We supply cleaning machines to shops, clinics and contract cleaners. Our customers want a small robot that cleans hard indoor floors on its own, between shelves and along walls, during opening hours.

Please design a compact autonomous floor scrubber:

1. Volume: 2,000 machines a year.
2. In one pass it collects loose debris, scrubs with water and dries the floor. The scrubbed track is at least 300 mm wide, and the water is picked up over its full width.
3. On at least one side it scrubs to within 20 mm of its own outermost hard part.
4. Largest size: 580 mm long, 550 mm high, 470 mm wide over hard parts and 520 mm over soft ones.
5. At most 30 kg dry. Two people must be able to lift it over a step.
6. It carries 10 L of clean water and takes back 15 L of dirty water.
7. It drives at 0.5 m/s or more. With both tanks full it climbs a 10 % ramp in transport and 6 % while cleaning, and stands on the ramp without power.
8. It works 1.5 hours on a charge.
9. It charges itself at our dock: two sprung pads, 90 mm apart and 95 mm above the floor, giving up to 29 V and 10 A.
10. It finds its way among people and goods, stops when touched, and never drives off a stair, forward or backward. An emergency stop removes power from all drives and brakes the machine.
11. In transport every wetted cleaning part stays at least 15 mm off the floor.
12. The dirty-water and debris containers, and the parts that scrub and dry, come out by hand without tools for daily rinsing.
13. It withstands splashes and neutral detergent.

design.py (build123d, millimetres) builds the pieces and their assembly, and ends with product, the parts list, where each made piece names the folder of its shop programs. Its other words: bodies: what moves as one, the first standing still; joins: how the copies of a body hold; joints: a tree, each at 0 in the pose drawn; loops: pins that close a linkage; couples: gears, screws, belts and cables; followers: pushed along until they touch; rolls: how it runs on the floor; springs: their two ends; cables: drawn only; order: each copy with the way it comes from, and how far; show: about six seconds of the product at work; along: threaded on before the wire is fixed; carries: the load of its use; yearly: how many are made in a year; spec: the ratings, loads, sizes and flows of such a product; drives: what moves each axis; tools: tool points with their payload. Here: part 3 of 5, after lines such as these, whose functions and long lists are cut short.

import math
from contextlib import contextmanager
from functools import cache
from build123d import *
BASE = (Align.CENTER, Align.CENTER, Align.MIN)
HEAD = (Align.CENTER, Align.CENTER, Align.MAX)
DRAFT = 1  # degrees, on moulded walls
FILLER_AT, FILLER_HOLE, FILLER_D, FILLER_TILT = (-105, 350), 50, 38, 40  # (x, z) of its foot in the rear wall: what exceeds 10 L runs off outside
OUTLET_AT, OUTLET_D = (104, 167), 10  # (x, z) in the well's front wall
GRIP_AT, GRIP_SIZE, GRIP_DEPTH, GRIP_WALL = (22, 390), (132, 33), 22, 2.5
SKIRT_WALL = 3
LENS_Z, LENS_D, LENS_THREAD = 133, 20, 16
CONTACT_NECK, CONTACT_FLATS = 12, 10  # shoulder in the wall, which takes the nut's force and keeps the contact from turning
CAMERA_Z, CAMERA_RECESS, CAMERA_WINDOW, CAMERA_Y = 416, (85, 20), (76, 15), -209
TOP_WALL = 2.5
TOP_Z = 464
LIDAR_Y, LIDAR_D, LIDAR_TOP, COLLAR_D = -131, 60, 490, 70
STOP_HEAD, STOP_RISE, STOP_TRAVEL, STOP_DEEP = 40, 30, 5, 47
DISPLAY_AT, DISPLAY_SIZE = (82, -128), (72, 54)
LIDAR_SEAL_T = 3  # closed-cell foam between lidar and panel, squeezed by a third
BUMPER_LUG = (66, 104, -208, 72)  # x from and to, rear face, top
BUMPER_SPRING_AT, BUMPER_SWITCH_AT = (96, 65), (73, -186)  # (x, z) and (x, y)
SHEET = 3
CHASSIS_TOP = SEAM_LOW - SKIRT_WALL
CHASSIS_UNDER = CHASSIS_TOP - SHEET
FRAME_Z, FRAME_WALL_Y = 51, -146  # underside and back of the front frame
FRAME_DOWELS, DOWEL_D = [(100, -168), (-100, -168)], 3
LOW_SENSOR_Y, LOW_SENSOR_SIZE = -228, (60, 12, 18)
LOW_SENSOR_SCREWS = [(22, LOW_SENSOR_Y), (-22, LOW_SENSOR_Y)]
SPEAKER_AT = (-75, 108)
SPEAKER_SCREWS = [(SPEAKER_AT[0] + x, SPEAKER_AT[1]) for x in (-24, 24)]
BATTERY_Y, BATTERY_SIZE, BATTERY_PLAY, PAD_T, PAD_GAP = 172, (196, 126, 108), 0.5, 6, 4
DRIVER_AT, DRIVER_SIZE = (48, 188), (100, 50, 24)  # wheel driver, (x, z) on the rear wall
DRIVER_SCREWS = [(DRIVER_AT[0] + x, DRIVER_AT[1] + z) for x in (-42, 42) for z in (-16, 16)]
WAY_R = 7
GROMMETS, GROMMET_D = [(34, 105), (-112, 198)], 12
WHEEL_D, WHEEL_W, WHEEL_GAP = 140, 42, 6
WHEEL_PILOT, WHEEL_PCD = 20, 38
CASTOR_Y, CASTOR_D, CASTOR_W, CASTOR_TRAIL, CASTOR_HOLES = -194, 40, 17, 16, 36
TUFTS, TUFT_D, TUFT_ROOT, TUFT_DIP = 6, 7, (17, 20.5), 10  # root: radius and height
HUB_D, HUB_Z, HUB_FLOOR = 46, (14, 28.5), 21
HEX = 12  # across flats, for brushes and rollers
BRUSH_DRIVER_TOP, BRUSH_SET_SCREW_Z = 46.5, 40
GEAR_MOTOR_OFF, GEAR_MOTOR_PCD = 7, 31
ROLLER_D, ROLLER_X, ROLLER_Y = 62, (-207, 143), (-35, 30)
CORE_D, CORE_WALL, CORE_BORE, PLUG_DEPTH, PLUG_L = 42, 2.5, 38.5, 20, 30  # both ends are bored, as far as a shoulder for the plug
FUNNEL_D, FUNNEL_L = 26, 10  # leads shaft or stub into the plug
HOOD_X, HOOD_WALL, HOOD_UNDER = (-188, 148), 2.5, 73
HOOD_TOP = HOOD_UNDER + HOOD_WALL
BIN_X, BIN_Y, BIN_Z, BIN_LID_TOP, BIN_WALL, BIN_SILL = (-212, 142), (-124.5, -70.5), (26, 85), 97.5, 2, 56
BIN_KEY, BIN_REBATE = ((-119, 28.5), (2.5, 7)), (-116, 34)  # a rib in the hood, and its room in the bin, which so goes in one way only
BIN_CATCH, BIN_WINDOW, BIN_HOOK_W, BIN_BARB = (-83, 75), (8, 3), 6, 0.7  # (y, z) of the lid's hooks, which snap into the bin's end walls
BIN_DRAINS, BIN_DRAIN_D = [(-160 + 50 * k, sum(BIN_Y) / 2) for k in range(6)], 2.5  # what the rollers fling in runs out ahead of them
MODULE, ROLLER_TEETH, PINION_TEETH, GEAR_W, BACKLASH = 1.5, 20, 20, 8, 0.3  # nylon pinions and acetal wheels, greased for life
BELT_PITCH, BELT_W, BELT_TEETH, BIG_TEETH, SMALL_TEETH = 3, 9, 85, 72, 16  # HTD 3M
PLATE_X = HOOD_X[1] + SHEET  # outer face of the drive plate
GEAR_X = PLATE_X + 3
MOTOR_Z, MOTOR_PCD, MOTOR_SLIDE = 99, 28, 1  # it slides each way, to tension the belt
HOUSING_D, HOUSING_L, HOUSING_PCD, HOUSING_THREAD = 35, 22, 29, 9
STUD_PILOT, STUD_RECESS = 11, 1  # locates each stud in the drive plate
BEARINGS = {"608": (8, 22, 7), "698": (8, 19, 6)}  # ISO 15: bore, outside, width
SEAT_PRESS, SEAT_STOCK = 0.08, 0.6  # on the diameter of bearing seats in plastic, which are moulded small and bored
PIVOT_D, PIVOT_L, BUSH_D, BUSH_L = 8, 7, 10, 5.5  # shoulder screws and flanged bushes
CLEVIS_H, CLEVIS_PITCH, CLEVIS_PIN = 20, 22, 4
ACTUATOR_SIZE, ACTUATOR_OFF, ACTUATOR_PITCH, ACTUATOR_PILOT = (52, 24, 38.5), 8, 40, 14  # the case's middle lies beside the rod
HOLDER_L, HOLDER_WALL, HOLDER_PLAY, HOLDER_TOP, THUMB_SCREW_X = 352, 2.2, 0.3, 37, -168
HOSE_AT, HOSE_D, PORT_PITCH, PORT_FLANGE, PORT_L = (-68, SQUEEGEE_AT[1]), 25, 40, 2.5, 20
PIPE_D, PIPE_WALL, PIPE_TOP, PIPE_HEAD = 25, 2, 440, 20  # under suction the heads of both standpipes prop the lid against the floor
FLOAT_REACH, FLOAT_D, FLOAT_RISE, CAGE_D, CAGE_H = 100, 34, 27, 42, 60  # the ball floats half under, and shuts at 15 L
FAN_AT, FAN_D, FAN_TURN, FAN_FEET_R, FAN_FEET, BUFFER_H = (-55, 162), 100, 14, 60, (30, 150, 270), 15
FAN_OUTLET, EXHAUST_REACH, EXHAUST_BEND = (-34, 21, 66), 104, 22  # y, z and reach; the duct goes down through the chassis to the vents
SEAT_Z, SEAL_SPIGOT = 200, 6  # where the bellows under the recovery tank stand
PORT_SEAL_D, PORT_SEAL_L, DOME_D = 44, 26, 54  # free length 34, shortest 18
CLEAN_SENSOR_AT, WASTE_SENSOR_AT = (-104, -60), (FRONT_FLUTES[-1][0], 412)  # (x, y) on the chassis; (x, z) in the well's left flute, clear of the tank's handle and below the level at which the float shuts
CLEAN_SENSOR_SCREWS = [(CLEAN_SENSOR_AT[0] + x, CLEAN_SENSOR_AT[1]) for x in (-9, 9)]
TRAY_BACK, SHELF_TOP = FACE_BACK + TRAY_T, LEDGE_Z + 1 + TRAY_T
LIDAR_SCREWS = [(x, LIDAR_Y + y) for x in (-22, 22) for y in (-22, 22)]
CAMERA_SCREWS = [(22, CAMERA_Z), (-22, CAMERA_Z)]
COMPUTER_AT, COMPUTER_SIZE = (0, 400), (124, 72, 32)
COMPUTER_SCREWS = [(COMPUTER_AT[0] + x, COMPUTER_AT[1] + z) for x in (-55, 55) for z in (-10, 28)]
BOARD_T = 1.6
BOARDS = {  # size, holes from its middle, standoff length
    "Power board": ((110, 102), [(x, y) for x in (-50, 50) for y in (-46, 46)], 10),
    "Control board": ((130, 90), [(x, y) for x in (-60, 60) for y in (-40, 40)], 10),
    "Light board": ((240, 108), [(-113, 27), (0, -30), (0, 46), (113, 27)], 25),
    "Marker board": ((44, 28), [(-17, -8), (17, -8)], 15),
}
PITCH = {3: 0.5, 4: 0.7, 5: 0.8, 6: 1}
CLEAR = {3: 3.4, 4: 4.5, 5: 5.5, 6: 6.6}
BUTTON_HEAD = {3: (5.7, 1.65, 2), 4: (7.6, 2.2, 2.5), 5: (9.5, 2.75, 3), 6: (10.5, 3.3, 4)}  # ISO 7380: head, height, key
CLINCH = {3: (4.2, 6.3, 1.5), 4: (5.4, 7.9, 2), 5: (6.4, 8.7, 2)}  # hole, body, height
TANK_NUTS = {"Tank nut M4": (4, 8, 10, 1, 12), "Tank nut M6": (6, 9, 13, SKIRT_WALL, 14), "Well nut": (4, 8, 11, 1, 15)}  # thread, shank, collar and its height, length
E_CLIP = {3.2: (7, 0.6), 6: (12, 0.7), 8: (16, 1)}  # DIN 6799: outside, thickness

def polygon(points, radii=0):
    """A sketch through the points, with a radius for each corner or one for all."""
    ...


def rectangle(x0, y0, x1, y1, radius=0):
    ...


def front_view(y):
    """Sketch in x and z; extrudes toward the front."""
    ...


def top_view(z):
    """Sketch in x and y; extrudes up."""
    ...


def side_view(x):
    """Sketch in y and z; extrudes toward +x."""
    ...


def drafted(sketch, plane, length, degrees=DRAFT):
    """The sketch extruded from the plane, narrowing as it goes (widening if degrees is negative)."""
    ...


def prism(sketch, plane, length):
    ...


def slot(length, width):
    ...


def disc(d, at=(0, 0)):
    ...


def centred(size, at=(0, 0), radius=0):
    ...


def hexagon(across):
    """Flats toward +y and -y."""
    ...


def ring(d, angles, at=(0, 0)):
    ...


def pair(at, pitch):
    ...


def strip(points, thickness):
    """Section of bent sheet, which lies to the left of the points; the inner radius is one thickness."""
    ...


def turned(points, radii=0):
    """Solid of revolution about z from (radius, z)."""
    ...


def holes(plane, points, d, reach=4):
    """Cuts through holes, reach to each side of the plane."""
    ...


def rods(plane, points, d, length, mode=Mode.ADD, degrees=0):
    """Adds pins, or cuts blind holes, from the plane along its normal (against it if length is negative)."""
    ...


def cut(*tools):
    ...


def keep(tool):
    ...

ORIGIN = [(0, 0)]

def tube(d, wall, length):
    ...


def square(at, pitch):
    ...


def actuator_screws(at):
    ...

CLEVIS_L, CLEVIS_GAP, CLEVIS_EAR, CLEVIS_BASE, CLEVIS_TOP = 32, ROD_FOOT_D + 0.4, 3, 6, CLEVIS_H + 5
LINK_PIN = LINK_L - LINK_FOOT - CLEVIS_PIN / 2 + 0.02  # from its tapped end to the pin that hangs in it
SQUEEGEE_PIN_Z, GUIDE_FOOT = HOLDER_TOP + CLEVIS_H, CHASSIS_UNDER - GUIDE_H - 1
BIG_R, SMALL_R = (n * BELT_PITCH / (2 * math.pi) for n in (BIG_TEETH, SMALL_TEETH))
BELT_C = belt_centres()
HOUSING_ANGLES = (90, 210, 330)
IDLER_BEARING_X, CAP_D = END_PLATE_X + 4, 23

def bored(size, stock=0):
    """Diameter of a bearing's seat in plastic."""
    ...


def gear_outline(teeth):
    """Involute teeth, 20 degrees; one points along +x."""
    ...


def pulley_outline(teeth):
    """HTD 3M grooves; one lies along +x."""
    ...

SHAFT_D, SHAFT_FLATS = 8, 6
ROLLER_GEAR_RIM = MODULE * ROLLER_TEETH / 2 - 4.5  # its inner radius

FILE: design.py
@cache
def make_roller_gear():
    with BuildPart() as gear:
        extrude(gear_outline(ROLLER_TEETH), GEAR_W)
        with BuildSketch(top_view(GEAR_W)):  # cored to an even wall
            Circle(ROLLER_GEAR_RIM)
            Circle(6.5, mode=Mode.SUBTRACT)
        extrude(amount=2.8 - GEAR_W, mode=Mode.SUBTRACT)
        rods(Plane.XY, ORIGIN, 11.6, -4)  # hub, up to the bearing
        with BuildSketch(top_view(-4)):
            Circle(SHAFT_D / 2 + 0.02)
            Rectangle(SHAFT_FLATS + 0.04, 10, mode=Mode.INTERSECT)
        extrude(amount=GEAR_W + 4, mode=Mode.SUBTRACT)
    return gear.part


IDLER_HUB, IDLER_LIP = 2.5, 1  # the lip lies between bearing and drive plate, so that the gear can't walk off


@cache
def idler_moulded():
    with BuildPart(mode=Mode.PRIVATE) as gear:
        extrude(gear_outline(PINION_TEETH), GEAR_W)
        rods(Plane.XY, ORIGIN, BEARINGS["698"][1] + 4.6, -IDLER_HUB, degrees=2)
        rods(top_view(IDLER_LIP - IDLER_HUB), ORIGIN, bored("698", SEAT_STOCK), 10, Mode.SUBTRACT, -0.5)
        holes(Plane.XY, ORIGIN, BEARINGS["698"][1] - 2.4)
    return gear.part


@cache
def make_idler_gear():
    with BuildPart() as gear:
        add(idler_moulded())
        rods(top_view(IDLER_LIP - IDLER_HUB), ORIGIN, bored("698"), 10, Mode.SUBTRACT)
    return gear.part


PULLEY_FACE = (GEAR_W + 3, GEAR_W + 13)
PULLEY_BEARINGS = (0, 11)


@cache
def pulley_moulded():
    (z0, z1), (_, bore, width) = PULLEY_FACE, BEARINGS["698"]
    with BuildPart(mode=Mode.PRIVATE) as gear:
        add(drafted(gear_outline(PINION_TEETH), top_view(z0), -z0, 0.6))  # longer than its mates, so that the pulley passes over the roller shaft's end
        add(drafted(pulley_outline(BIG_TEETH), top_view(z1), z0 - z1, 0.6))
        cut(turned([(bore / 2 + 2.6, z0 + 2.4), (BIG_R - 4.2, z0 + 2.4), (BIG_R - 4, z1), (bore / 2 + 2.4, z1)]))
        rods(top_view(width), ORIGIN, bored("698", SEAT_STOCK), -width, Mode.SUBTRACT, -0.5)
        rods(top_view(PULLEY_BEARINGS[1]), ORIGIN, bored("698", SEAT_STOCK), z1 - PULLEY_BEARINGS[1], Mode.SUBTRACT, -0.5)
        rods(top_view(width), ORIGIN, bore - 2.4, z1, Mode.SUBTRACT, -2)
    return gear.part


@cache
def make_pulley_gear():
    width = BEARINGS["698"][2]
    with BuildPart() as gear:
        add(pulley_moulded())
        rods(Plane.XY, ORIGIN, bored("698"), width, Mode.SUBTRACT)
        rods(top_view(PULLEY_BEARINGS[1]), ORIGIN, bored("698"), PULLEY_FACE[1] - PULLEY_BEARINGS[1], Mode.SUBTRACT)
    return gear.part


def stud_profile(collar, length):
    """A bearing seat with a collar, whose foot lies in the plate's recess. It ends short of the inner rings, so that the screw through it clamps them."""
    r, foot, seat, collar = CLEAR[5] / 2 - 0.15, STUD_PILOT / 2 - 0.025, SHAFT_D / 2 - 0.005, collar + STUD_RECESS
    end = collar + length - 0.3
    return [(r, 0), (foot, 0), (foot, collar), (seat, collar), (seat, end - 0.3), (seat - 0.3, end), (r, end)]


IDLER_STUD, PULLEY_STUD = (GEAR_X - PLATE_X - IDLER_HUB + IDLER_LIP, BEARINGS["698"][2]), (GEAR_X - PLATE_X, PULLEY_BEARINGS[1] + BEARINGS["698"][2])


@cache
def make_idler_stud():
    return turned(stud_profile(*IDLER_STUD))


@cache
def make_pulley_stud():
    return turned(stud_profile(*PULLEY_STUD))


HOUSING_PILOT = 2  # the outer bearing stands out by this and centres the housing in the plate


def housing_profile():
    """From the face that seats on the drive plate; both seats are M7 for 608 bearings."""
    r, seat, width = HOUSING_D / 2, BEARINGS["608"][1] / 2 - 0.005, BEARINGS["608"][2]
    near, far = width - HOUSING_PILOT, HOUSING_L - width
    return [(seat + 0.3, 0), (r - 0.5, 0), (r, 0.5), (r, HOUSING_L - 0.5), (r - 0.5, HOUSING_L), (seat + 0.3, HOUSING_L), (seat, HOUSING_L - 0.3), (seat, far), (seat - 1.5, far), (seat - 1.5, near), (seat, near), (seat, 0.3)]


@cache
def make_bearing_housing():
    with BuildPart() as housing:
        add(turned(housing_profile()))
        rods(Plane.XY, ring(HOUSING_PCD, HOUSING_ANGLES), 3, HOUSING_THREAD, Mode.SUBTRACT)
        rods(Plane.XY, ring(HOUSING_PCD, HOUSING_ANGLES), 3 - PITCH[3], HOUSING_THREAD + 2, Mode.SUBTRACT)
    return housing.part


HEX_L, HEX_CORNER, CLIP_GROOVE = PLUG_L - 2.5, 7, 0.8
POINT_D, POINT_L = 5, 9  # shafts and stubs are pointed, so that they find the rollers' funnels
SHAFT_START, STUB_START = ROLLER_X[1] - PLUG_DEPTH - HEX_L, ROLLER_X[0] + PLUG_DEPTH + HEX_L
FLAT_FROM = HOOD_X[1] + HOUSING_PILOT - SHAFT_START
STUB_HEX, STUB_CORNER, STUB_THREAD = 14, 8.1, 11


def shaft_profile():
    """From the point at z = 0: hexagon, a step for the inner ring, journal and the groove of an E-clip."""
    seat, shoulder, z1 = SHAFT_D / 2, HOOD_X[1] - HOUSING_L - SHAFT_START, GEAR_X + GEAR_W - SHAFT_START
    z2 = z1 + CLIP_GROOVE
    return [(0, 0), (POINT_D / 2, 0), (HEX_CORNER, POINT_L), (HEX_CORNER, shoulder - 0.4), (5.5, shoulder - 0.4), (5.5, shoulder), (seat, shoulder), (seat, z1), (3, z1), (3, z2), (seat, z2), (seat, z2 + 1.1), (seat - 0.4, z2 + 1.5), (0, z2 + 1.5)]


@cache
def make_roller_shaft():
    with BuildPart() as shaft:
        add(turned(shaft_profile()))
        extrude(hexagon(HEX), 100, mode=Mode.INTERSECT)
        for side in (1, -1):
            cut(prism(rectangle(side * SHAFT_FLATS / 2, -6, side * 6, 6), top_view(FLAT_FROM), 20))
    return shaft.part


def stub_profile():
    """Round, so that it enters its roller at any angle; then flats for a spanner, and a journal that ends short of the inner ring, which a screw clamps."""
    seat, r, width = SHAFT_D / 2, HEX / 2, BEARINGS["608"][2]
    shoulder = STUB_START - IDLER_BEARING_X - width
    end = shoulder + width - 0.3
    return [(0, 0), (POINT_D / 2, 0), (r, POINT_L), (r, HEX_L + 2), (STUB_CORNER, HEX_L + 4), (STUB_CORNER, shoulder - 0.4), (5.5, shoulder - 0.4), (5.5, shoulder), (seat, shoulder), (seat, end - 0.4), (seat - 0.4, end), (0, end)]


@cache
def make_idler_stub():
    end = top_view(stub_profile()[-1][1])
    with BuildPart() as stub:
        add(turned(stub_profile()))
        extrude(hexagon(STUB_HEX), 100, mode=Mode.INTERSECT)
        rods(end, ORIGIN, 5, -STUB_THREAD, Mode.SUBTRACT)
        rods(end, ORIGIN, 5 - PITCH[5], -STUB_THREAD - 3, Mode.SUBTRACT)
    return stub.part


ROLLER_L = ROLLER_X[1] - ROLLER_X[0]


@cache
def make_roller_core():
    with BuildPart() as core:
        add(tube(CORE_D, CORE_WALL, ROLLER_L))
        for z, way in ((0, 1), (ROLLER_L, -1)):
            rods(top_view(z), ORIGIN, CORE_BORE, way * (PLUG_DEPTH + PLUG_L), Mode.SUBTRACT)
    return core.part


PLUG_WALL = 2.2


def plug_socket():
    with BuildPart(mode=Mode.PRIVATE) as socket:
        add(drafted(hexagon(HEX + 0.1), top_view(PLUG_L - PLUG_WALL), PLUG_WALL - PLUG_L, -0.5))
        Cone(FUNNEL_D / 2, HEX / 2, FUNNEL_L, align=BASE)
    return socket.part


@cache
def make_roller_plug():
    """Its mouth is at z = 0; the far end stops on the core's shoulder."""
    r, boss = CORE_BORE / 2 - 0.05, HEX_CORNER + 1.8
    with BuildPart() as plug:
        rods(Plane.XY, ORIGIN, 2 * r, PLUG_L, degrees=0.5)
        cut(turned([(FUNNEL_D / 2 + 1, PLUG_WALL), (r - 2.4, PLUG_WALL), (r - 2.1, PLUG_L), (boss, PLUG_L), (boss + 0.3, FUNNEL_L)]))
        for angle in (30, 90, 150):
            add(drafted(Rot(0, 0, angle) * centred((2 * r - 3, 1.6)), top_view(PLUG_WALL), PLUG_L - 5, 0.5))
        cut(plug_socket())
    return plug.part


def bin_outline(inset=0):
    return rectangle(BIN_X[0] + inset, BIN_Y[0] + inset, BIN_X[1] - inset, BIN_Y[1] - inset, 9 - inset)


def bin_shape(inset=0):
    with BuildPart(mode=Mode.PRIVATE) as tub:
        add(drafted(bin_outline(inset), top_view(BIN_Z[1]), BIN_Z[0] + inset - BIN_Z[1]))
        fillet(tub.edges().group_by(Axis.Z)[0], 6 - inset)
        cut(drafted(rectangle(HOOD_X[0] - 3 - inset, BIN_Y[0] - 5, BIN_X[1] + 5, BIN_REBATE[0] + inset), top_view(BIN_REBATE[1] + inset), -12, -DRAFT))
    return tub.part


def bin_mouth():
    x0, x1 = HOOD_X[0] + 4, BIN_X[1] - 12
    return prism(polygon([(x0 + 2, BIN_SILL), (x1 - 2, BIN_SILL), (x1, BIN_Z[1] + 1), (x0, BIN_Z[1] + 1)], [3, 3, 0, 0]), front_view(BIN_Y[1] + 2), 8)


def bin_windows():
    return [prism(centred(BIN_WINDOW, BIN_CATCH, 0.5), side_view(x + way * (BIN_WALL + 1)), -way * 20) for x, way in zip(BIN_X, (1, -1))]


@cache
def make_bin():
    with BuildPart() as box:
        add(bin_shape())
        cut(bin_shape(BIN_WALL))
        cut(bin_mouth(), *bin_windows())
        holes(top_view(BIN_Z[0]), BIN_DRAINS, BIN_DRAIN_D)
    return box.part


def bin_lid_shape(inset=0):
    with BuildPart(mode=Mode.PRIVATE) as cap:
        add(drafted(bin_outline(inset), top_view(BIN_Z[1]), BIN_LID_TOP - inset - BIN_Z[1]))
        fillet(cap.edges().group_by(Axis.Z)[-1], 2.5 - inset)
        cut(drafted(centred((10 + 2 * inset, 22 + 2 * inset), (BIN_X[0] + 11, sum(BIN_Y) / 2), 2 + inset), top_view(BIN_LID_TOP), -6 - inset, 3))  # finger notch
    return cap.part


def bin_hook(x, way):
    """On the inside of the lid's end at that x; both faces of its barb slope, so that a firm pull at the lid alone frees it."""
    (y, z), rim, top, face = BIN_CATCH, BIN_Z[1], BIN_LID_TOP - BIN_WALL + 0.5, BIN_WALL + 0.2
    tip, half = face - BIN_BARB, BIN_WINDOW[1] / 2
    section = [(1, top), (1, rim), (face, rim), (face, z + half), (tip, z + half - 0.3), (tip, z + half - 0.8), (face + 0.3, z - half - 0.7), (face + 1.3, z - half - 0.7), (face + 1.6, top)]
    with BuildPart(mode=Mode.PRIVATE) as hook:
        add(prism(polygon([(x + way * u, v) for u, v in section]), front_view(y + BIN_HOOK_W), 2 * BIN_HOOK_W))
        keep(drafted(centred((20, BIN_HOOK_W), (x, y)), top_view(top), -30, 0.6))
    return hook.part


@cache
def make_bin_lid():
    y, rim, inside = sum(BIN_Y) / 2, top_view(BIN_Z[1]), BIN_Y[1] - BIN_Y[0] - 2 * BIN_WALL
    with BuildPart() as lid:
        add(bin_lid_shape())
        cut(bin_lid_shape(BIN_WALL))
        for x in (BIN_X[0] + 22, BIN_X[1] - 10.5):  # ribs that centre it in the bin
            add(drafted(centred((1.2, inside + 0.4), (x, y)), rim, BIN_LID_TOP - BIN_WALL - BIN_Z[1] + 0.5, -0.6))
            add(drafted(centred((1.2, inside - 0.4), (x, y)), rim, -4, 2))
        for x, way in zip(BIN_X, (1, -1)):
            add(bin_hook(x, way))
        add(drafted(centred((20, BIN_WALL), (sum(BIN_X) / 2, BIN_Y[1] - BIN_WALL / 2)), rim, -5, 2))  # hangs in the bin's mouth: the lid fits one way only
        add(prism(centred((5, 20), (BIN_X[0] - 0.5, y), 1), top_view(BIN_Z[1]), 2.5))  # pull tab
    return lid.part


# ======== Side brush, about its axis on the floor ========
def tuft_planes():
    r, z = TUFT_ROOT
    return [Plane(Rot(0, 0, 30 + 360 / TUFTS * k) * Pos(r, 0, z) * Rot(0, 90 + TUFT_DIP, 0)) for k in range(TUFTS)]


def hub_shape(inset=0):
    r, (z0, z1) = HUB_D / 2 - 1.6 * inset, HUB_Z
    return turned([(0, z0), (r + 0.3, z0), (r, z1 - inset), (0, z1 - inset)], [0, 0, 3 - inset * 0.8, 0])


def hub_socket():
    return drafted(hexagon(HEX + 0.1), top_view(HUB_FLOOR), 16, -0.5)


@cache
def hub_moulded():
    with BuildPart(mode=Mode.PRIVATE) as hub:
        add(hub_shape())
        cut(hub_shape(2.5))
        add(drafted(hexagon(HEX + 5), top_view(HUB_Z[1] - 1), 7.5))
        add(drafted(hexagon(HEX + 5), top_view(HUB_Z[1] - 1), HUB_FLOOR - 1.5 - HUB_Z[1]))
        cut(hub_socket())
        holes(top_view(HUB_FLOOR), ORIGIN, CLEAR[4])
    return hub.part


@cache
def make_brush_hub():
    with BuildPart() as hub:
        add(hub_moulded())
        for plane in tuft_planes():
            rods(plane, ORIGIN, TUFT_D, 10, Mode.SUBTRACT)
    return hub.part


BRUSH_DRIVER_L, BRUSH_DRIVER_BORE = BRUSH_DRIVER_TOP - HUB_FLOOR, 14


@cache
def make_brush_driver():
    with BuildPart() as driver:
        add(turned([(0, 0), (HEX / 2 - 0.5, 0), (HEX_CORNER, 1.5), (HEX_CORNER, BRUSH_DRIVER_L), (0, BRUSH_DRIVER_L)]))
        extrude(hexagon(HEX), BRUSH_DRIVER_L, mode=Mode.INTERSECT)
        rods(top_view(BRUSH_DRIVER_L), ORIGIN, 6.02, -BRUSH_DRIVER_BORE, Mode.SUBTRACT)
        holes(Plane.XY, ORIGIN, 4, BRUSH_DRIVER_L)
        rods(front_view(0), [(0, BRUSH_SET_SCREW_Z - HUB_FLOOR)], 3, -HEX, Mode.SUBTRACT)
    return driver.part


CONTACT_PROFILE = [(0, 1.5), (11.5, 1.5), (12, 1), (12, 0), (CONTACT_NECK / 2, 0), (CONTACT_NECK / 2, -SKIRT_WALL), (3, -SKIRT_WALL), (3, -11.5), (2.5, -12), (0, -12)]


@cache
def make_charging_contact():
    with BuildPart() as contact:
        add(turned(CONTACT_PROFILE))
        for side in (1, -1):
            cut(prism(rectangle(side * CONTACT_FLATS / 2, -CONTACT_NECK, side * CONTACT_NECK, CONTACT_NECK), Plane.XY, -SKIRT_WALL))
    return contact.part


# ======== Circuit boards, bare
def board(name):
    size, spots, _ = BOARDS[name]
    with BuildPart() as bare:
        extrude(centred(size), BOARD_T)
        holes(Plane.XY, spots, 3.2)
    return bare.part


@cache
def make_power_board():
    return board("Power board")


@cache
def make_control_board():
    return board("Control board")


@cache
def make_light_board():
    return board("Light board")


@cache
def make_marker_board():
    return board("Marker board")


# ======== Fasteners and other standard parts ========
@cache
def make_screw(d, length):
    """ISO 7380 button head."""
    head, height, key = BUTTON_HEAD[d]
    with BuildPart() as screw:
        add(turned([(0, -length), (d * 0.39, -length), (d / 2, d * 0.11 - length), (d / 2, 0), (head / 2, 0), (head / 2, height * 0.3), (head * 0.38, height * 0.78), (head * 0.24, height), (0, height)]))
        cut(prism(hexagon(key), top_view(height), -height * 0.6))
    return screw.part


@cache
def make_countersunk_screw(length):
    """ISO 10642 M4."""
    with BuildPart() as screw:
        add(turned([(0, -length), (1.55, -length), (2, 0.5 - length), (2, -2.48), (4.48, 0), (0, 0)]))
        cut(prism(hexagon(2.5), Plane.XY, -1.5))
    return screw.part


@cache
def make_shoulder_screw(shoulder):
    """Thread M5 x 6; the origin lies under the shoulder."""
    r, top = PIVOT_D / 2 - 0.02, shoulder + 4
    with BuildPart() as screw:
        add(turned([(0, -6), (2, -6), (2.5, -5.5), (2.5, 0), (r, 0), (r, shoulder), (6.5, shoulder), (6.5, top - 0.5), (6, top), (0, top)]))
        cut(prism(hexagon(4), top_view(top), -2.5))
    return screw.part


@cache
def make_thumb_screw():
    """DIN 464 M4 x 10."""
    return turned([(0, -10), (1.6, -10), (2, -9.6), (2, 0), (4, 0), (4, 6), (8, 6), (8, 9.5), (0, 9.5)], [0] * 6 + [0.4, 0.4, 0])


@cache
def make_spring_pin():
    """ISO 8752, as it sits in its hole."""
    r = DOWEL_D / 2
    with BuildPart() as pin:
        add(turned([(r - 0.6, 0), (r - 0.2, 0), (r, -0.6), (r, -9.4), (r - 0.2, -10), (r - 0.6, -10)]))
        cut(prism(rectangle(0, -0.1, r, 0.1), Plane.XY, -10))
    return pin.part


TERMINAL_T, TERMINAL_L = 0.8, 21.5


@cache
def make_ring_terminal():
    """For M6; the wire leaves along +x."""
    barrel = [(0, 2)]
    with BuildPart() as terminal:
        extrude(disc(12), TERMINAL_T)
        extrude(rectangle(0, -2, 12, 2), TERMINAL_T)
        rods(side_view(11), barrel, 4.9, TERMINAL_L - 11)
        rods(side_view(TERMINAL_L), barrel, 3, -8, Mode.SUBTRACT)
        holes(Plane.XY, ORIGIN, 6.4)
    return terminal.part


@cache
def make_set_screw():
    with BuildPart() as screw:
        Cylinder(1.5, 4, align=HEAD)
        cut(prism(hexagon(1.5), Plane.XY, -2))
    return screw.part


@cache
def make_clinch_nut(d):
    hole, body, height = CLINCH[d]
    return turned([(d / 2, -0.9), (hole / 2, -0.9), (hole / 2, 0), (body / 2, 0), (body / 2, height), (d / 2, height)])


@cache
def make_standoff(length):
    return tube(CLINCH[3][0], (CLINCH[3][0] - 3) / 2, length)


@cache
def make_tank_nut(name):
    d, shank, collar, height, length = TANK_NUTS[name]
    return turned([(0, -length), (shank / 2, -length), (shank / 2, 0), (collar / 2, 0), (collar / 2, height), (d / 2, height), (d / 2, 2 - length), (0, 2 - length)])


@cache
def make_insert():
    return turned([(2, -8), (2.5, -8), (2.5, 0), (2, 0)])


@cache
def make_nut(d, across, height):
    with BuildPart() as nut:
        extrude(hexagon(across), height)
        Hole(d / 2)
    return nut.part


@cache
def make_e_clip(groove):
    outside, thickness = E_CLIP[groove]
    with BuildPart() as clip:
        with BuildSketch():
            Circle(outside / 2)
            Circle(groove / 2, mode=Mode.SUBTRACT)
            Polygon((0, 0.42 * groove), (0, -0.42 * groove), (outside / 2, -0.5 * groove), (outside / 2, 0.5 * groove), align=None, mode=Mode.SUBTRACT)
        extrude(amount=thickness)
    return clip.part


CLEVIS_SPAN = CLEVIS_GAP + 2 * CLEVIS_EAR + 0.2


@cache
def make_clevis_pin():
    r, z = CLEVIS_PIN / 2 - 0.02, -CLEVIS_SPAN
    return turned([(0, 1), (3, 1), (3, 0), (r, 0), (r, z), (1.6, z), (1.6, z - 0.65), (r, z - 0.65), (r, z - 2.1), (r - 0.3, z - 2.4), (0, z - 2.4)])


@cache
def make_pin(d, length):
    return turned([(0, 0), (d / 2, 0), (d / 2, length), (0, length)])


@cache
def make_bush(shaft, outside, flange, length):
    """The flange, 1 thick, stands on z = 0; the sleeve goes down."""
    r, seat = shaft / 2 + 0.02, outside / 2 + 0.03
    return turned([(r, 1), (flange / 2, 1), (flange / 2, 0), (seat, 0), (seat, 1 - length), (r, 1 - length)])


@cache
def make_edge_trim(size, sheet):
    """A channel round a cable way in a sheet whose face is z = 0."""
    outline = lambda grow: centred([s + 2 * grow for s in size], radius=WAY_R + grow)
    with BuildPart() as trim:
        add(prism(outline(0), Plane.XY, -sheet))
        for z in (0, -sheet - 0.8):
            add(prism(outline(2), top_view(z), 0.8))
        cut(prism(outline(-0.8), top_view(1), -sheet - 2))
    return trim.part


@cache
def make_grommet():
    r = GROMMET_D / 2
    return turned([(r - 1.5, 1.5), (r + 1.5, 1.5), (r + 1.5, 0), (r - 0.05, 0), (r - 0.05, -SHEET - 0.1), (r + 0.4, -SHEET - 0.2), (r - 0.6, -7), (r - 1.2, -7), (r - 1.2, 0)])


@cache
def make_inner_ring(size):
    bore, outside, width = BEARINGS[size]
    return tube(bore + 0.32 * (outside - bore), 0.16 * (outside - bore), width)


@cache
def make_outer_ring(size):
    bore, outside, width = BEARINGS[size]
    return tube(outside, 0.34 * (outside - bore) - 0.05, width)


@cache
def make_sleeve(d, bore, length):
    return tube(d, (d - bore) / 2, length)


SPRING_ROD_L = 50


@cache
def make_spring_rod():
    with BuildPart() as rod:
        Cylinder(3, SPRING_ROD_L, align=BASE)
        rods(Plane.XY, ORIGIN, 3, 10, Mode.SUBTRACT)
    return rod.part


SPRINGS = {  # wire, outside, active coils, free length, fitted length
    "Bumper spring": (0.8, 9, 20, 74, FRAME_WALL_Y - SHEET - BUMPER_LUG[2]),
    "Squeegee spring": (1, 15, 8, 52, GUIDE_FOOT - HOLDER_TOP - CLEVIS_TOP),  # 2 x 7 N, and 7 N of weight
    "Deck spring": (1, 9, 21, 88, CHASSIS_UNDER - HOOD_TOP),  # 10 N, and 32 N of weight
}


@cache
def make_bumper_spring():
    wire, outside, _, _, length = SPRINGS["Bumper spring"]
    return tube(outside, wire, length)


@cache
def make_squeegee_spring():
    wire, outside, _, _, length = SPRINGS["Squeegee spring"]
    return tube(outside, wire, length)


@cache
def make_deck_spring():
    wire, outside, _, _, length = SPRINGS["Deck spring"]
    return tube(outside, wire, length)


@cache
def make_wing_knob():
    with BuildPart() as knob:
        rods(Plane.XY, ORIGIN, 5, -10)
        rods(Plane.XY, ORIGIN, 12, 16, degrees=3)
        add(drafted(slot(21, 6), top_view(7), 10, 3))
        rods(top_view(7), ORIGIN, 16, 4)
    return knob.part


@cache
def make_bearing_cap():
    r = CAP_D / 2
    return turned([(0, 1), (r, 1), (r + 1, 0), (r, 0), (r - 0.06, -4), (r - 1.5, -4), (r - 1.5, -0.3), (0, -0.3)])


# ======== Wheels
HUB_RIM, HUB_BEARINGS = 118, (10, 35.5)


@cache
def make_hub_stator():
    """The flange seats on z = 0; the wheel lies toward +z."""
    with BuildPart() as stator:
        add(turned([(0, -SHEET), (WHEEL_PILOT / 2, -SHEET), (WHEEL_PILOT / 2, 0), (26, 0), (26, 9), (7.5, 9), (7.5, 44), (0, 44)]))
        add(Pos(0, 0, 1) * tube(88, 18, 8))  # magnet and springs of the brake
        with BuildSketch(top_view(20)):  # wound teeth
            Circle(52)
            with PolarLocations(43, 18):
                Rectangle(20, 4, mode=Mode.SUBTRACT)
        extrude(amount=15)
        rods(Plane.XY, ring(WHEEL_PCD, range(45, 360, 90)), 6, 8.5, Mode.SUBTRACT)
        rods(top_view(-SHEET), ORIGIN, 8, 16, Mode.SUBTRACT)  # cable
    return stator.part


@cache
def make_hub_rotor():
    r, z0, z1 = HUB_RIM / 2, WHEEL_GAP, WHEEL_GAP + WHEEL_W
    return turned([(0, z1), (r, z1), (r, z0), (50, z0), (47, 10), (16, 10), (16, 19), (19, 19), (19, 13), (55.5, 13), (55.5, 19), (52.6, 19), (52.6, 36), (55.5, 36), (55.5, 45), (19, 45), (19, 35.5), (16, 35.5), (16, 45), (0, 45)])


@cache
def make_hub_bearing():
    return tube(32, 8.45, 9)


@cache
def make_tyre():
    z0, z1 = WHEEL_GAP, WHEEL_GAP + WHEEL_W
    return turned([(HUB_RIM / 2, z0), (WHEEL_D / 2, z0), (WHEEL_D / 2, z1), (HUB_RIM / 2, z1)], [0, 8, 8, 0])


CASTOR_AXLE = (CASTOR_TRAIL, CASTOR_D / 2 - FRAME_Z)


@cache
def make_castor_plate():
    with BuildPart() as plate:
        extrude(centred((CASTOR_HOLES + 12,) * 2, radius=5), -2)
        holes(Plane.XY, square((0, 0), CASTOR_HOLES), CLEAR[4])
        add(turned([(0, -2), (14, -2), (13, -4.5), (3.5, -4.5), (3.5, -8.7), (5.5, -8.7), (4, -10), (0, -10)]))  # ball race and king pin
    return plate.part


@cache
def make_castor_fork():
    half, (y, z) = CASTOR_W / 2 + 3.5, CASTOR_AXLE
    with BuildPart() as fork:
        add(prism(strip([(half, z - 8), (half, -6.5), (-half, -6.5), (-half, z - 8)], 2), front_view(30), 50))
        keep(prism(polygon([(-14, -6), (-14, -12), (y - 4, z - 6), (y + 7, z - 6), (14, -6)], [0, 3, 5, 5, 0]), side_view(-20), 40))
        rods(top_view(-6.5), ORIGIN, 29, 1.8)
        holes(top_view(-7), ORIGIN, 7.2)
        rods(side_view(-half), [CASTOR_AXLE], 5, 2 * half)
        for side in (1, -1):
            add(prism(Pos(y, z) * hexagon(8), side_view(side * half), side * 3))
    return fork.part


@cache
def make_castor_wheel():
    half, r = CASTOR_W / 2, CASTOR_D / 2
    return turned([(2.6, -half - 1.3), (6, -half - 1.3), (6, 3 - half), (r - 6, 3 - half), (r - 6, -half), (r, -half), (r, half), (r - 6, half), (r - 6, half - 3), (6, half - 3), (6, half + 1.3), (2.6, half + 1.3)], [0] * 5 + [4, 4] + [0] * 5)


# ======== Motors and actuators
@cache
def make_gear_motor():
    """The shaft points to +z; the gearbox's middle lies at -y."""
    with BuildPart() as motor:
        add(Pos(0, -GEAR_MOTOR_OFF) * turned([(0, 0), (18.5, 0), (18.5, -24), (17.25, -24), (17.25, -54.8), (5, -54.8), (5, -57.3), (0, -57.3)], [0, 0, 0, 0, 2, 0, 0, 0]))
        rods(Plane.XY, ring(GEAR_MOTOR_PCD, range(30, 360, 60), (0, -GEAR_MOTOR_OFF)), 3, -4, Mode.SUBTRACT)
        rods(Plane.XY, ORIGIN, 12, 6)
        holes(Plane.XY, ORIGIN, 6.06, 6)
        for x in (-11, 11):  # terminals
            add(prism(centred((0.5, 3), (x, -GEAR_MOTOR_OFF)), top_view(-54.8), -6))
    return motor.part


@cache
def make_gear_motor_shaft():
    with BuildPart() as shaft:
        add(turned([(0, -5.9), (3, -5.9), (3, 20.5), (2.5, 21), (0, 21)]))
        cut(prism(rectangle(-4, 2.5, 4, 4), top_view(9), 12))
    return shaft.part


BRUSH_MOTOR_L = 100


@cache
def make_brush_motor():
    with BuildPart() as motor:
        extrude(centred((42, 42), radius=7), -8)
        rods(Plane.XY, ORIGIN, 41, -BRUSH_MOTOR_L)
        add(prism(centred((42, 42), radius=7), top_view(-BRUSH_MOTOR_L), 24))  # driver and Hall sensors
        rods(Plane.XY, ORIGIN, 18, 2)
        rods(Plane.XY, ring(MOTOR_PCD, (30, 150, 270)), 3, -7, Mode.SUBTRACT)
        rods(top_view(2), ORIGIN, 5.06, -14, Mode.SUBTRACT)
    return motor.part


@cache
def make_brush_motor_shaft():
    with BuildPart() as shaft:
        add(turned([(0, -11.9), (2.5, -11.9), (2.5, 23.5), (2, 24), (0, 24)]))
        cut(prism(rectangle(2, -3, 3, 3), top_view(4), 20))
    return shaft.part


PULLEY_HUB, PULLEY_FLANGE, PULLEY_WIDTH = 7.5, 1.2, 10.3


@cache
def make_motor_pulley():
    with BuildPart() as pulley:
        Cylinder(6.5, PULLEY_HUB, align=BASE)
        for z in (PULLEY_HUB, PULLEY_HUB + PULLEY_FLANGE + PULLEY_WIDTH):
            rods(top_view(z), ORIGIN, 19, PULLEY_FLANGE)
        extrude(top_view(PULLEY_HUB + PULLEY_FLANGE) * pulley_outline(SMALL_TEETH), PULLEY_WIDTH)
        holes(Plane.XY, ORIGIN, 5, 25)
        rods(side_view(0), [(0, PULLEY_HUB / 2)], 3, 8, Mode.SUBTRACT)
    return pulley.part


BELT_SLANT = math.asin((BIG_R - SMALL_R) / BELT_C)


def belt_point(s, h):
    """The point s along the loop, clockwise from the top of the big pulley, and h outside the pitch line."""
    a = BELT_SLANT
    run, small = BELT_C * math.cos(a), SMALL_R * (math.pi - 2 * a)
    if s < run:
        return (BIG_R + h) * math.sin(a) + s * math.cos(a), (BIG_R + h) * math.cos(a) - s * math.sin(a)
    if (s := s - run) < small:
        t = math.pi / 2 - a - s / SMALL_R
        return BELT_C + (SMALL_R + h) * math.cos(t), (SMALL_R + h) * math.sin(t)
    if (s := s - small) < run:
        return BELT_C + (SMALL_R + h) * math.sin(a) - s * math.cos(a), -(SMALL_R + h) * math.cos(a) - s * math.sin(a)
    t = a - math.pi / 2 - (s - run) / BIG_R
    return (BIG_R + h) * math.cos(t), (BIG_R + h) * math.sin(t)


@cache
def make_belt():
    half = [(0.4, -1.5), (0.85, -0.95), (1.05, -0.38)]
    inside = [belt_point((k + 0.5) * BELT_PITCH + u, h) for k in range(BELT_TEETH) for u, h in [(-u, h) for u, h in half[::-1]] + half]
    (x0, y0), (x1, y1) = belt_point(0, 0.8), belt_point(BELT_C * math.cos(BELT_SLANT), 0.8)
    with BuildPart() as belt:
        with BuildSketch():
            with BuildLine():
                Line((x0, y0), (x1, y1))
                ThreePointArc((x1, y1), (BELT_C + SMALL_R + 0.8, 0), (x1, -y1))
                Line((x1, -y1), (x0, -y0))
                ThreePointArc((x0, -y0), (-BIG_R - 0.8, 0), (x0, y0))
            make_face()
            add(polygon(inside), mode=Mode.SUBTRACT)
        extrude(amount=BELT_W / 2, both=True)
    return belt.part


DECK_PIN_Z = HOOD_TOP + SHEET + CLEVIS_H
ACTUATOR_REACH = CHASSIS_TOP - DECK_PIN_Z - LINK_PIN  # from its face to the rod's shoulder


@cache
def make_actuator_case():
    """Its face is z = 0, and the rod comes out downward; it is screwed on by its face or its back."""
    *size, height = ACTUATOR_SIZE
    with BuildPart() as case:
        extrude(centred(size, (ACTUATOR_OFF, 0), 5), height)
        rods(Plane.XY, ORIGIN, ACTUATOR_PILOT, -4)
        rods(top_view(-4), ORIGIN, 8.1, height - 2, Mode.SUBTRACT)
        for z, way in ((0, 1), (height, -1)):
            rods(top_view(z), actuator_screws((0, 0)), 4, way * 7, Mode.SUBTRACT)
    return case.part


@cache
def make_actuator_rod():
    with BuildPart() as rod:
        rods(top_view(-ACTUATOR_REACH), ORIGIN, 8, ACTUATOR_REACH + 10)
        rods(top_view(-ACTUATOR_REACH), ORIGIN, 5, -9)
    return rod.part


FAN_H = 42
FAN_Z = SEAT_Z - FAN_H

FAN_GUARD_BAR, FAN_GUARD_H = (HOSE_D - 2, 1.5), 3  # a cross in the inlet keeps fingers from the impeller while the recovery tank is out


@cache
def make_fan_housing():
    r, neck, (y, z, reach) = FAN_D / 2, FAN_H + SEAL_SPIGOT, FAN_OUTLET
    with BuildPart() as housing:
        add(turned([(0, 0), (r, 0), (r, FAN_H), (HOSE_D / 2 + 0.1, FAN_H), (HOSE_D / 2 + 0.1, neck), (0, neck)], [0, 5, 5, 0, 0, 0]))
        rods(side_view(0), [(y, z)], HOSE_D + 0.1, -reach)
        for angle in FAN_FEET:
            add(prism(Rot(0, 0, angle) * Pos(FAN_FEET_R - 5, 0) * slot(24, 14), top_view(CHASSIS_TOP + BUFFER_H - FAN_Z), 3))
        holes(top_view(12), ring(2 * FAN_FEET_R, FAN_FEET), CLEAR[4])
        cut(turned([(0, 2), (4.1, 2), (4.1, 22), (24, 22), (24, 2), (r - 2, 2), (r - 2, FAN_H - 2), (10.5, FAN_H - 2), (10.5, neck), (0, neck)], [0, 0, 0, 0, 0, 3, 3, 0, 0, 0]))
        rods(side_view(-26), [(y, z)], HOSE_D - 3, -reach, Mode.SUBTRACT)
        for bar in (FAN_GUARD_BAR, FAN_GUARD_BAR[::-1]):
            add(prism(centred(bar), top_view(neck), -FAN_GUARD_H))
    return housing.part


@cache
def make_fan_impeller():
    with BuildPart() as impeller:
        add(turned([(0, 2.1), (4, 2.1), (4, 22.2), (38, 22.2), (38, 24), (6, 24), (0, 30)]))
        with BuildSketch(top_view(24)):
            with PolarLocations(25, 9):
                Rectangle(26, 1.2, rotation=35)
        extrude(amount=14)
    return impeller.part


@cache
def make_exhaust_elbow():
    """In the fan's frame."""
    y, z, reach = FAN_OUTLET
    path = [(12 - reach, y, z), (-EXHAUST_REACH, y, z), (-EXHAUST_REACH, y, CHASSIS_UNDER - 8 - FAN_Z)]
    with BuildPart() as elbow:
        with BuildLine():
            FilletPolyline(*path, radius=EXHAUST_BEND)
        with BuildSketch(Plane(path[0], z_dir=(-1, 0, 0))):
            Circle(HOSE_D / 2 + 1.5)
            Circle(HOSE_D / 2, mode=Mode.SUBTRACT)
        sweep()
    return elbow.part


@cache
def make_port_seal():
    """As it stands under the tank, with its lip a little into the tank's floor."""
    r, fold, top = HOSE_D / 2, (PORT_SEAL_D - HOSE_D) / 2 - 2.5, PORT_SEAL_L + 0.3
    ridges = [(0, 0), *((k % 2 * fold, SEAL_SPIGOT + 1 + 4 * k) for k in range(5))]
    return turned([*((r + 2.5 + h, z) for h, z in ridges), (r + 7, top - 1), (r + 7, top), (r, top), *((r + h, z) for h, z in ridges[::-1])])


@cache
def make_buffer():
    with BuildPart() as buffer:
        Cylinder(7.5, BUFFER_H, align=BASE)
        rods(Plane.XY, ORIGIN, 4, -6)
        rods(top_view(BUFFER_H), ORIGIN, 4, -7, Mode.SUBTRACT)
    return buffer.part


PORT_RISE = OUTLET_AT[1] - CHASSIS_TOP
PUMP_PORTS, PUMP_NOSE, VALVE_NOSE = [(9, PORT_RISE), (-9, PORT_RISE)], -50, 26


def push_in(plane, spots, length):
    """Adds push-in ports for 6 mm tube."""
    rods(plane, spots, 11, length)
    rods(plane.offset(length), spots, 6.2, -math.copysign(9, length), Mode.SUBTRACT)


@cache
def make_pump():
    with BuildPart() as pump:
        add(prism(centred((34, 34), (0, 18), 6), front_view(-14), 24))
        rods(front_view(-14), [(0, 19)], 28, -48)
        extrude(centred((24, 40), radius=3), 8)
        push_in(front_view(-38), PUMP_PORTS, -38 - PUMP_NOSE)
        rods(Plane.XY, [(0, -12), (0, 12)], 4, 7, Mode.SUBTRACT)
    return pump.part


@cache
def make_valve():
    with BuildPart() as valve:
        extrude(centred((20, 28), radius=2), 26)
        add(prism(centred((24, 26), radius=4), top_view(26), 18))  # coil
        for side in (1, -1):
            push_in(front_view(-side * 14), [(0, PORT_RISE)], side * (VALVE_NOSE - 14))
        rods(Plane.XY, [(0, -8), (0, 8)], 4, 7, Mode.SUBTRACT)
    return valve.part


@cache
def make_strainer():
    """Tank outlet: its flange is spin-welded to the wall; the mesh stands in the water, the push-in port outside."""
    r = OUTLET_D / 2
    with BuildPart() as strainer:
        add(turned([(0, -16), (r - 1, -16), (r - 1, -5), (r, -4), (r, 0), (r + 3, 0), (r + 3, 3), (0, 3)]))
        push_in(top_view(3), ORIGIN, 11)
        holes(Plane.XY, ORIGIN, 4, 13)
        holes(side_view(0), [(0, -11)], 3, 9)
    return strainer.part


@cache
def make_elbow():
    with BuildPart() as elbow:
        rods(Plane.XY, ORIGIN, 5, -3)
        extrude(hexagon(8), 4)
        rods(top_view(4), ORIGIN, 9, 11)
        push_in(side_view(0), [(0, 10)], 16)
        rods(top_view(-3), ORIGIN, 2.5, 14, Mode.SUBTRACT)
        rods(side_view(0), [(0, 10)], 2.5, 10, Mode.SUBTRACT)
    return elbow.part


@cache
def make_filler_plug():
    r = FILLER_D / 2
    barb = [(r, 0), (r, -GRIP_WALL - 0.1), (r + 0.4, -GRIP_WALL - 0.5), (r - 0.6, -7)]
    with BuildPart() as plug:
        add(turned([(0, 2), (r + 2, 2), (r + 2, 0), *barb, (r - 1.5, -7), (r - 1.5, 0), (0, 0)], [0, 1] + [0] * 8))
        add(prism(slot(26, 3), top_view(2), 8))
        holes(Plane.XY, [(0, 12)], 1.5)  # its valve lets air in, but no water out
    return plug.part


HOSE_Z = (HOLDER_TOP + PORT_FLANGE + 1, CHASSIS_UNDER - 1)
CUFF_L = 20


@cache
def make_hose_cuff():
    return tube(HOSE_D + 3, 1.5, CUFF_L)


@cache
def make_suction_hose():
    r, length, folds = HOSE_D / 2, HOSE_Z[1] - HOSE_Z[0] - 2 * CUFF_L, 16
    ridges = [(k % 2 * 2.2, length * k / (2 * folds)) for k in range(2 * folds + 1)]
    return turned([*((r + 1.5 + h, z) for h, z in ridges), *((r + h, z) for h, z in ridges[::-1])])


@cache
def make_hose_clamp():
    with BuildPart() as clamp:
        add(tube(HOSE_D + 4.6, 0.8, 8))
        add(prism(rectangle(HOSE_D / 2 + 1.8, -2.5, HOSE_D / 2 + 5, 2.5), Plane.XY, 8))
    return clamp.part


def float_outline(grow=0):
    return Pos(FLOAT_REACH / 2, 0) * slot(FLOAT_REACH + CAGE_D + 2 * grow, CAGE_D + 2 * grow)


@cache
def make_float_valve():
    """The origin lies on the top of the standpipe; the cage hangs at +x, across the tank from the basket."""
    cage = [(FLOAT_REACH, 0)]
    with BuildPart() as valve:
        extrude(float_outline(), PIPE_HEAD)
        rods(Plane.XY, ORIGIN, PIPE_D + 3, -18)
        rods(Plane.XY, cage, CAGE_D, -CAGE_H)
        cut(prism(float_outline(-2), top_view(2), PIPE_HEAD - 4))
        rods(Plane.XY, ORIGIN, PIPE_D - 0.08, -18, Mode.SUBTRACT)
        rods(Plane.XY, cage, FLOAT_D + 1.4, 2 - CAGE_H, Mode.SUBTRACT)
        cut(prism(centred((1.5, PIPE_D + 4)), top_view(-5), -13))  # slit, so that a clamp draws the socket shut
        holes(Plane.XY, ORIGIN + cage, PIPE_D - 2 * PIPE_WALL, 3)
        for angle in (0, 90):
            cut(prism(Pos(FLOAT_REACH, 0) * Rot(0, 0, angle + 45) * centred((CAGE_D + 2, 16)), top_view(-4), 10 - CAGE_H))
    return valve.part


@cache
def make_demister():
    """Stretched by 4 % over the float's cage; air and water pass through it, spray and foam don't."""
    return tube(CAGE_D + 8, 4.8, CAGE_H - 2)


@cache
def make_float_ball():
    with BuildPart() as ball:
        Sphere(FLOAT_D / 2)
    return ball.part


# ======== Bristles ========
@cache
def make_tuft():
    """Along +z from its root; +x points to the floor, which the lowest row sweeps out to the bumper's side."""
    rows = [(-1.8, 5, -7, 66), (-0.6, 6, -3.5, 66), (0.6, 6, 0, 62), (1.8, 5, 11, 46)]  # place, bristles, droop, length
    with BuildPart() as tuft:
        Cylinder(TUFT_D / 2, 11, align=BASE)
        for x, count, droop, length in rows:
            fan = [k - (count - 1) / 2 for k in range(count)]
            with Locations(*(Pos(x, 1.1 * k, 10.5) * Rot(0, droop, 0) * Rot(-6.5 * k, 0, 0) for k in fan)):
                Cylinder(0.45, length, align=BASE)
    return tuft.part


@cache
def make_roller_bristles():
    with BuildSketch() as section:
        Circle(CORE_D / 2 + 1)
        with PolarLocations(0, 6):
            Polygon((CORE_D / 2, -2), (ROLLER_D / 2 - 0.3, -4), (ROLLER_D / 2, 0), (ROLLER_D / 2 - 0.3, 4), (CORE_D / 2, 2), align=None)
    with BuildPart() as bristles:
        add(Solid.extrude_linear_with_rotation(section.sketch.face(), (0, 0, 0), (0, 0, ROLLER_L), 120))
        Hole(CORE_D / 2 + 0.03)
    return bristles.part


# ======== Electric units ========
def boxed(size, spots, d, radius=3, depth=7):
    """A case that stands on z = 0, with tapped holes from below."""
    with BuildPart(mode=Mode.PRIVATE) as case:
        extrude(centred(size[:2], radius=radius), size[2])
        rods(Plane.XY, spots, d, depth, Mode.SUBTRACT)
    return case.part


def about(points, at):
    return [(x - at[0], y - at[1]) for x, y in points]


BATTERY_SOCKETS, BATTERY_SOCKET_Z = {"main": (1, -42), "data": (1, 42), "charge": (-1, 42)}, 92  # end and y


@cache
def make_battery():
    with BuildPart() as battery:
        Box(*BATTERY_SIZE, align=BASE)
        fillet(battery.edges(), 5)
        for side, y in BATTERY_SOCKETS.values():
            add(prism(centred((16, 9), (y, BATTERY_SOCKET_Z), 2), side_view(side * BATTERY_SIZE[0] / 2), side * 4))
    return battery.part


@cache
def make_wheel_driver():
    w, h, depth = DRIVER_SIZE
    with BuildPart() as driver:
        add(boxed((w, h, depth - 6), about(DRIVER_SCREWS, DRIVER_AT), 4))
        with BuildSketch(top_view(depth - 6)):  # cooling fins
            with Locations((0, 10)):
                with GridLocations(8, 0, 12, 1):
                    Rectangle(2, 24)
        extrude(amount=6)
        add(prism(centred((84, 12), (0, -13)), top_view(depth - 6), 6))  # row of sockets
    return driver.part


@cache
def make_computer():
    w, h, depth = COMPUTER_SIZE
    feet = about(COMPUTER_SCREWS, COMPUTER_AT)
    with BuildPart() as computer:
        rods(Plane.XY, feet, 8, 4)
        add(prism(centred((w, h), radius=3), top_view(4), depth - 14))
        with BuildSketch(top_view(depth - 10)):  # heat sink
            with GridLocations(7, 0, 13, 1):
                Rectangle(2, h - 26)
        extrude(amount=10)
        rods(Plane.XY, feet, 3, 7, Mode.SUBTRACT)
    return computer.part


@cache
def make_depth_camera():
    with BuildPart() as camera:
        extrude(slot(90, 24), 26)
        rods(Plane.XY, about(CAMERA_SCREWS, (0, CAMERA_Z)), 3, 7, Mode.SUBTRACT)
        rods(top_view(26), [(x, 0) for x in (-28, -8, 12, 28)], 9, -1.5, Mode.SUBTRACT)
    return camera.part


@cache
def make_front_camera():
    r = LENS_D / 2
    with BuildPart() as camera:
        add(turned([(0, -22), (LENS_THREAD / 2, -22), (LENS_THREAD / 2, 0), (r, 0), (r, 2), (r - 1.5, 2.5), (r - 2, 1), (0, 1)]))
        with Locations((0, 0, -5.5)):  # domed lens
            Sphere(10.2, 39, 90, align=Align.NONE, mode=Mode.ADD)
    return camera.part


@cache
def make_low_sensor():
    with BuildPart() as sensor:
        add(boxed(LOW_SENSOR_SIZE, about(LOW_SENSOR_SCREWS, (0, LOW_SENSOR_Y)), 3))
        rods(front_view(-LOW_SENSOR_SIZE[1] / 2), [(x, LOW_SENSOR_SIZE[2] / 2 + 1) for x in (-12, 12)], 10, 2)
    return sensor.part


@cache
def make_edge_sensor():
    with BuildPart() as sensor:
        add(boxed((24, 28, 14), [(4, -8), (4, 8)], 3, 2))
        rods(side_view(-12), [(-7, 8), (7, 8)], 6, -1.5)
    return sensor.part


@cache
def make_floor_sensor():
    """M8 barrel that looks along +z; its collar stands on z = 0."""
    with BuildPart() as sensor:
        extrude(hexagon(11), 3)
        rods(Plane.XY, ORIGIN, 8, -26)
        rods(top_view(3), ORIGIN, 6, -1, Mode.SUBTRACT)
    return sensor.part


CLEAN_SENSOR_SIZE, WASTE_SENSOR_SIZE = (26, 14, 18), (16, 16, 8)


@cache
def make_clean_sensor():
    with BuildPart() as sensor:
        add(boxed(CLEAN_SENSOR_SIZE, about(CLEAN_SENSOR_SCREWS, CLEAN_SENSOR_AT), 3, 2))
    return sensor.part


@cache
def make_waste_sensor():
    with BuildPart() as sensor:
        extrude(centred(WASTE_SENSOR_SIZE[:2], radius=2), WASTE_SENSOR_SIZE[2])
    return sensor.part


@cache
def make_speaker():
    with BuildPart() as speaker:
        add(boxed((58, 34, 16), about(SPEAKER_SCREWS, SPEAKER_AT), 3, 6))
        cut(turned([(0, 0), (14, 0), (4, 5), (0, 4)]))
    return speaker.part


PLUNGER_REACH = BUMPER_SWITCH_AT[1] - BUMPER_LUG[2]


@cache
def make_bumper_switch():
    with BuildPart() as switch:
        extrude(centred((28, 16), radius=2), 10)
        holes(Plane.XY, pair((0, 0), 22), 3.1, 11)
        rods(front_view(-8), [(0, 5)], 4.1, -11, Mode.SUBTRACT)
        for x in (-5, 5):  # terminals
            add(prism(centred((3, 0.6), (x, 5)), front_view(8), -5))
    return switch.part


@cache
def make_switch_plunger():
    return turned([(0, 2), (2, 2), (2, PLUNGER_REACH), (0, PLUNGER_REACH)], [0, 0, 1, 0])


LIDAR_BASE = TOP_Z - TOP_WALL - LIDAR_SEAL_T * 2 / 3 - SHELF_TOP


@cache
def make_lidar_base():
    with BuildPart() as base:
        add(boxed((COLLAR_D, COLLAR_D, LIDAR_BASE), about(LIDAR_SCREWS, (0, LIDAR_Y)), 3, 8, 5))
        rods(top_view(LIDAR_BASE), ORIGIN, 20, 8)
        rods(Plane.XY, ORIGIN, 16, -5)  # socket
    return base.part


@cache
def make_lidar_head():
    z0, z1 = LIDAR_BASE + 0.2, LIDAR_TOP - SHELF_TOP
    with BuildPart() as head:
        add(turned([(10.05, z0), (LIDAR_D / 2, z0), (LIDAR_D / 2, z1), (0, z1), (0, z0 + 8), (10.05, z0 + 8)], [0, 0, 2.5, 0, 0, 0]))
        rods(front_view(LIDAR_D / 2), [(x, z1 - 12) for x in (-7, 7)], 8, 3, Mode.SUBTRACT)  # laser and receiver
    return head.part


@cache
def make_display():
    with BuildPart() as display:
        extrude(centred(DISPLAY_SIZE, radius=3), 1.2)
        extrude(centred([s - 9 for s in DISPLAY_SIZE], radius=2), -9)
        rods(top_view(1.2), [(-20, -17), (20, -17)], 11, 0.6)  # start and power keys
        cut(prism(centred((46, 26), (0, 8)), top_view(1.2), -0.2))
    return display.part


@cache
def make_stop_body():
    with BuildPart() as body:
        add(turned([(0, -13), (11, -13), (11, 0), (14.75, 0), (14.75, 8), (9.15, 8), (9.15, 0), (0, 0)], [0, 0, 0, 0, 1.2, 0, 0, 0]))
    return body.part


@cache
def make_stop_head():
    return turned([(0, STOP_TRAVEL + 0.2), (9, STOP_TRAVEL + 0.2), (9, STOP_RISE - 14), (STOP_HEAD / 2, STOP_RISE - 14), (STOP_HEAD / 2, STOP_RISE), (0, STOP_RISE)], [0, 0, 0, 1.5, 6, 0])


@cache
def make_stop_contacts():
    with BuildPart() as contacts:
        add(prism(centred((29.5, 29.5), radius=2), top_view(-13), -6))
        for x in (-5, 5):
            add(prism(centred((9.7, 38), (x, 0)), top_view(-19), 19 - STOP_DEEP))
    return contacts.part


@cache
def make_main_switch():
    with BuildPart() as switch:
        add(turned([(0, -20), (10, -20), (10, 0), (11.5, 0), (11.5, 2), (8.5, 2), (8.5, 3), (0, 3)]))
        for x in (-4, 4):
            add(prism(centred((0.8, 6.3), (x, 0)), top_view(-20), -7))
    return switch.part


# ======== Assembly: where each copy stands, what it moves with, and how it gets there ========
UP, DOWN, LEFT, RIGHT, BACK, FRONT = (0, 0, 1), (0, 0, -1), (1, 0, 0), (-1, 0, 0), (0, 1, 0), (0, -1, 0)
HERE, FLIP = [Location()], Rot(0, 180, 0)
PLACES, BODIES, JOINS, ORDER, TRIMS = {}, {"chassis": []}, [], [], {}
BENCH = [("chassis", ORDER)]  # the body and the steps of what is being built


def on(plane, points=ORIGIN, flip=False, turn=0):
    """Places on a plane, with their z along its normal or, flipped, against it."""
    return [plane.location * Pos(*p) * Rot(0, 180 * flip, 0) * Rot(0, 0, turn) for p in points]


def z_of(at):
    return tuple(round(v, 4) + 0 for v in Plane(at).z_dir)


def place(piece, places=HERE, body=None, join=None):
    names = []
    for at in places:
        PLACES.setdefault(piece, []).append(at)
        names.append(f"{piece}-{len(PLACES[piece])}")
    BODIES.setdefault(body or BENCH[-1][0], []).extend(names)
    JOINS.extend([name, *join] for name in names if join)
    return names


def step(names, way, travel):
    BENCH[-1][1].append({"put": names, "from": list(way), "travel": travel})


def put(piece, places=HERE, way=None, travel=30, body=None, join=None):
    """Places copies and brings them in along way, or each along its own z. Gives the first one's name."""
    names = place(piece, places, body, join)
    ways = [way or z_of(at) for at in places]
    for one in dict.fromkeys(ways):
        step([name for name, w in zip(names, ways) if w == one], one, travel)
    return names[0]


def put_unit(at, parts, way=None, travel=30, join=None):
    """A bought unit: its fixed part first, then (piece, body) of the parts that move."""
    names = place(parts[0], [at], join=join) + [place(piece, [at], body)[0] for piece, body in parts[1:]]
    step(names, way or z_of(at), travel)
    return names


@contextmanager
def group(name, way, travel, body=None):
    """What is built aside, and then brought in as one."""
    BENCH.append((body or BENCH[-1][0], []))
    yield
    ORDER.append({"group": name, "steps": BENCH.pop()[1]})
    step([f"@{name}"], way, travel)


def screws(d, length, places, body=None):
    """They go in with thread-locker, which also seals the ends of the water gallery"""
    return put(f"Screw M{d}x{length}", places, travel=length + 2, body=body)


def clinch(d, sheet, places):
    put(f"Clinch nut M{d}", places, travel=4, join=(sheet, "press"))


def edge_trim(plane, way, thickness):
    """The strip is pushed onto the edge bit by bit; "wound" stands for that"""
    at, size = way
    TRIMS[name := "Edge trim {}x{}".format(*size)] = (size, thickness)
    BENCH[-1][1].append({"put": place(name, on(plane, [at])), "in_place": "wound"})


def bearing(size, at, way, body, seat, travel=12):
    """A sealed stainless ball bearing, pressed into the seat. Gives its inner ring, which goes with that body."""
    names = place(f"Inner ring {size}", [at], body) + place(f"Outer ring {size}", [at], join=(seat, "press"))
    step(names, way, travel)
    return names[0]


def actuator(face, body):
    """A lift's actuator, and the link on its rod, which go with that body."""
    step(place("Actuator case", [face], "chassis") + place("Actuator rod", [face], body), UP, 50)
    put("Lift link", [face * Pos(0, 0, -ACTUATOR_REACH) * FLIP], travel=12, body=body)


def clevis_pins(points, z, body):
    for x, y in points:
        head = on(front_view(y + CLEVIS_GAP / 2 + CLEVIS_EAR), [(x, z)], True)[0]
        put("Clevis pin", [head], travel=23, body=body)
        put("E-clip 3.2", [head * Pos(0, 0, -CLEVIS_SPAN - E_CLIP[3.2][1])], LEFT, 10, body)


def toward(a, b):
    return math.degrees(math.atan2(b[1] - a[1], b[0] - a[0]))


def meshed(at, turn, teeth, other_at, other_teeth):
    """The turn of a gear that meshes with one at that turn."""
    line = toward(at, other_at)
    return line + 180 - (turn - line) * teeth / other_teeth + 180 / other_teeth


SIDES = {1: "left", -1: "right"}
CHASSIS, UNDER_CHASSIS = top_view(CHASSIS_TOP), top_view(CHASSIS_UNDER)
FRAME_TOP, UNDER_FRAME = top_view(FRAME_Z + SHEET), top_view(FRAME_Z)
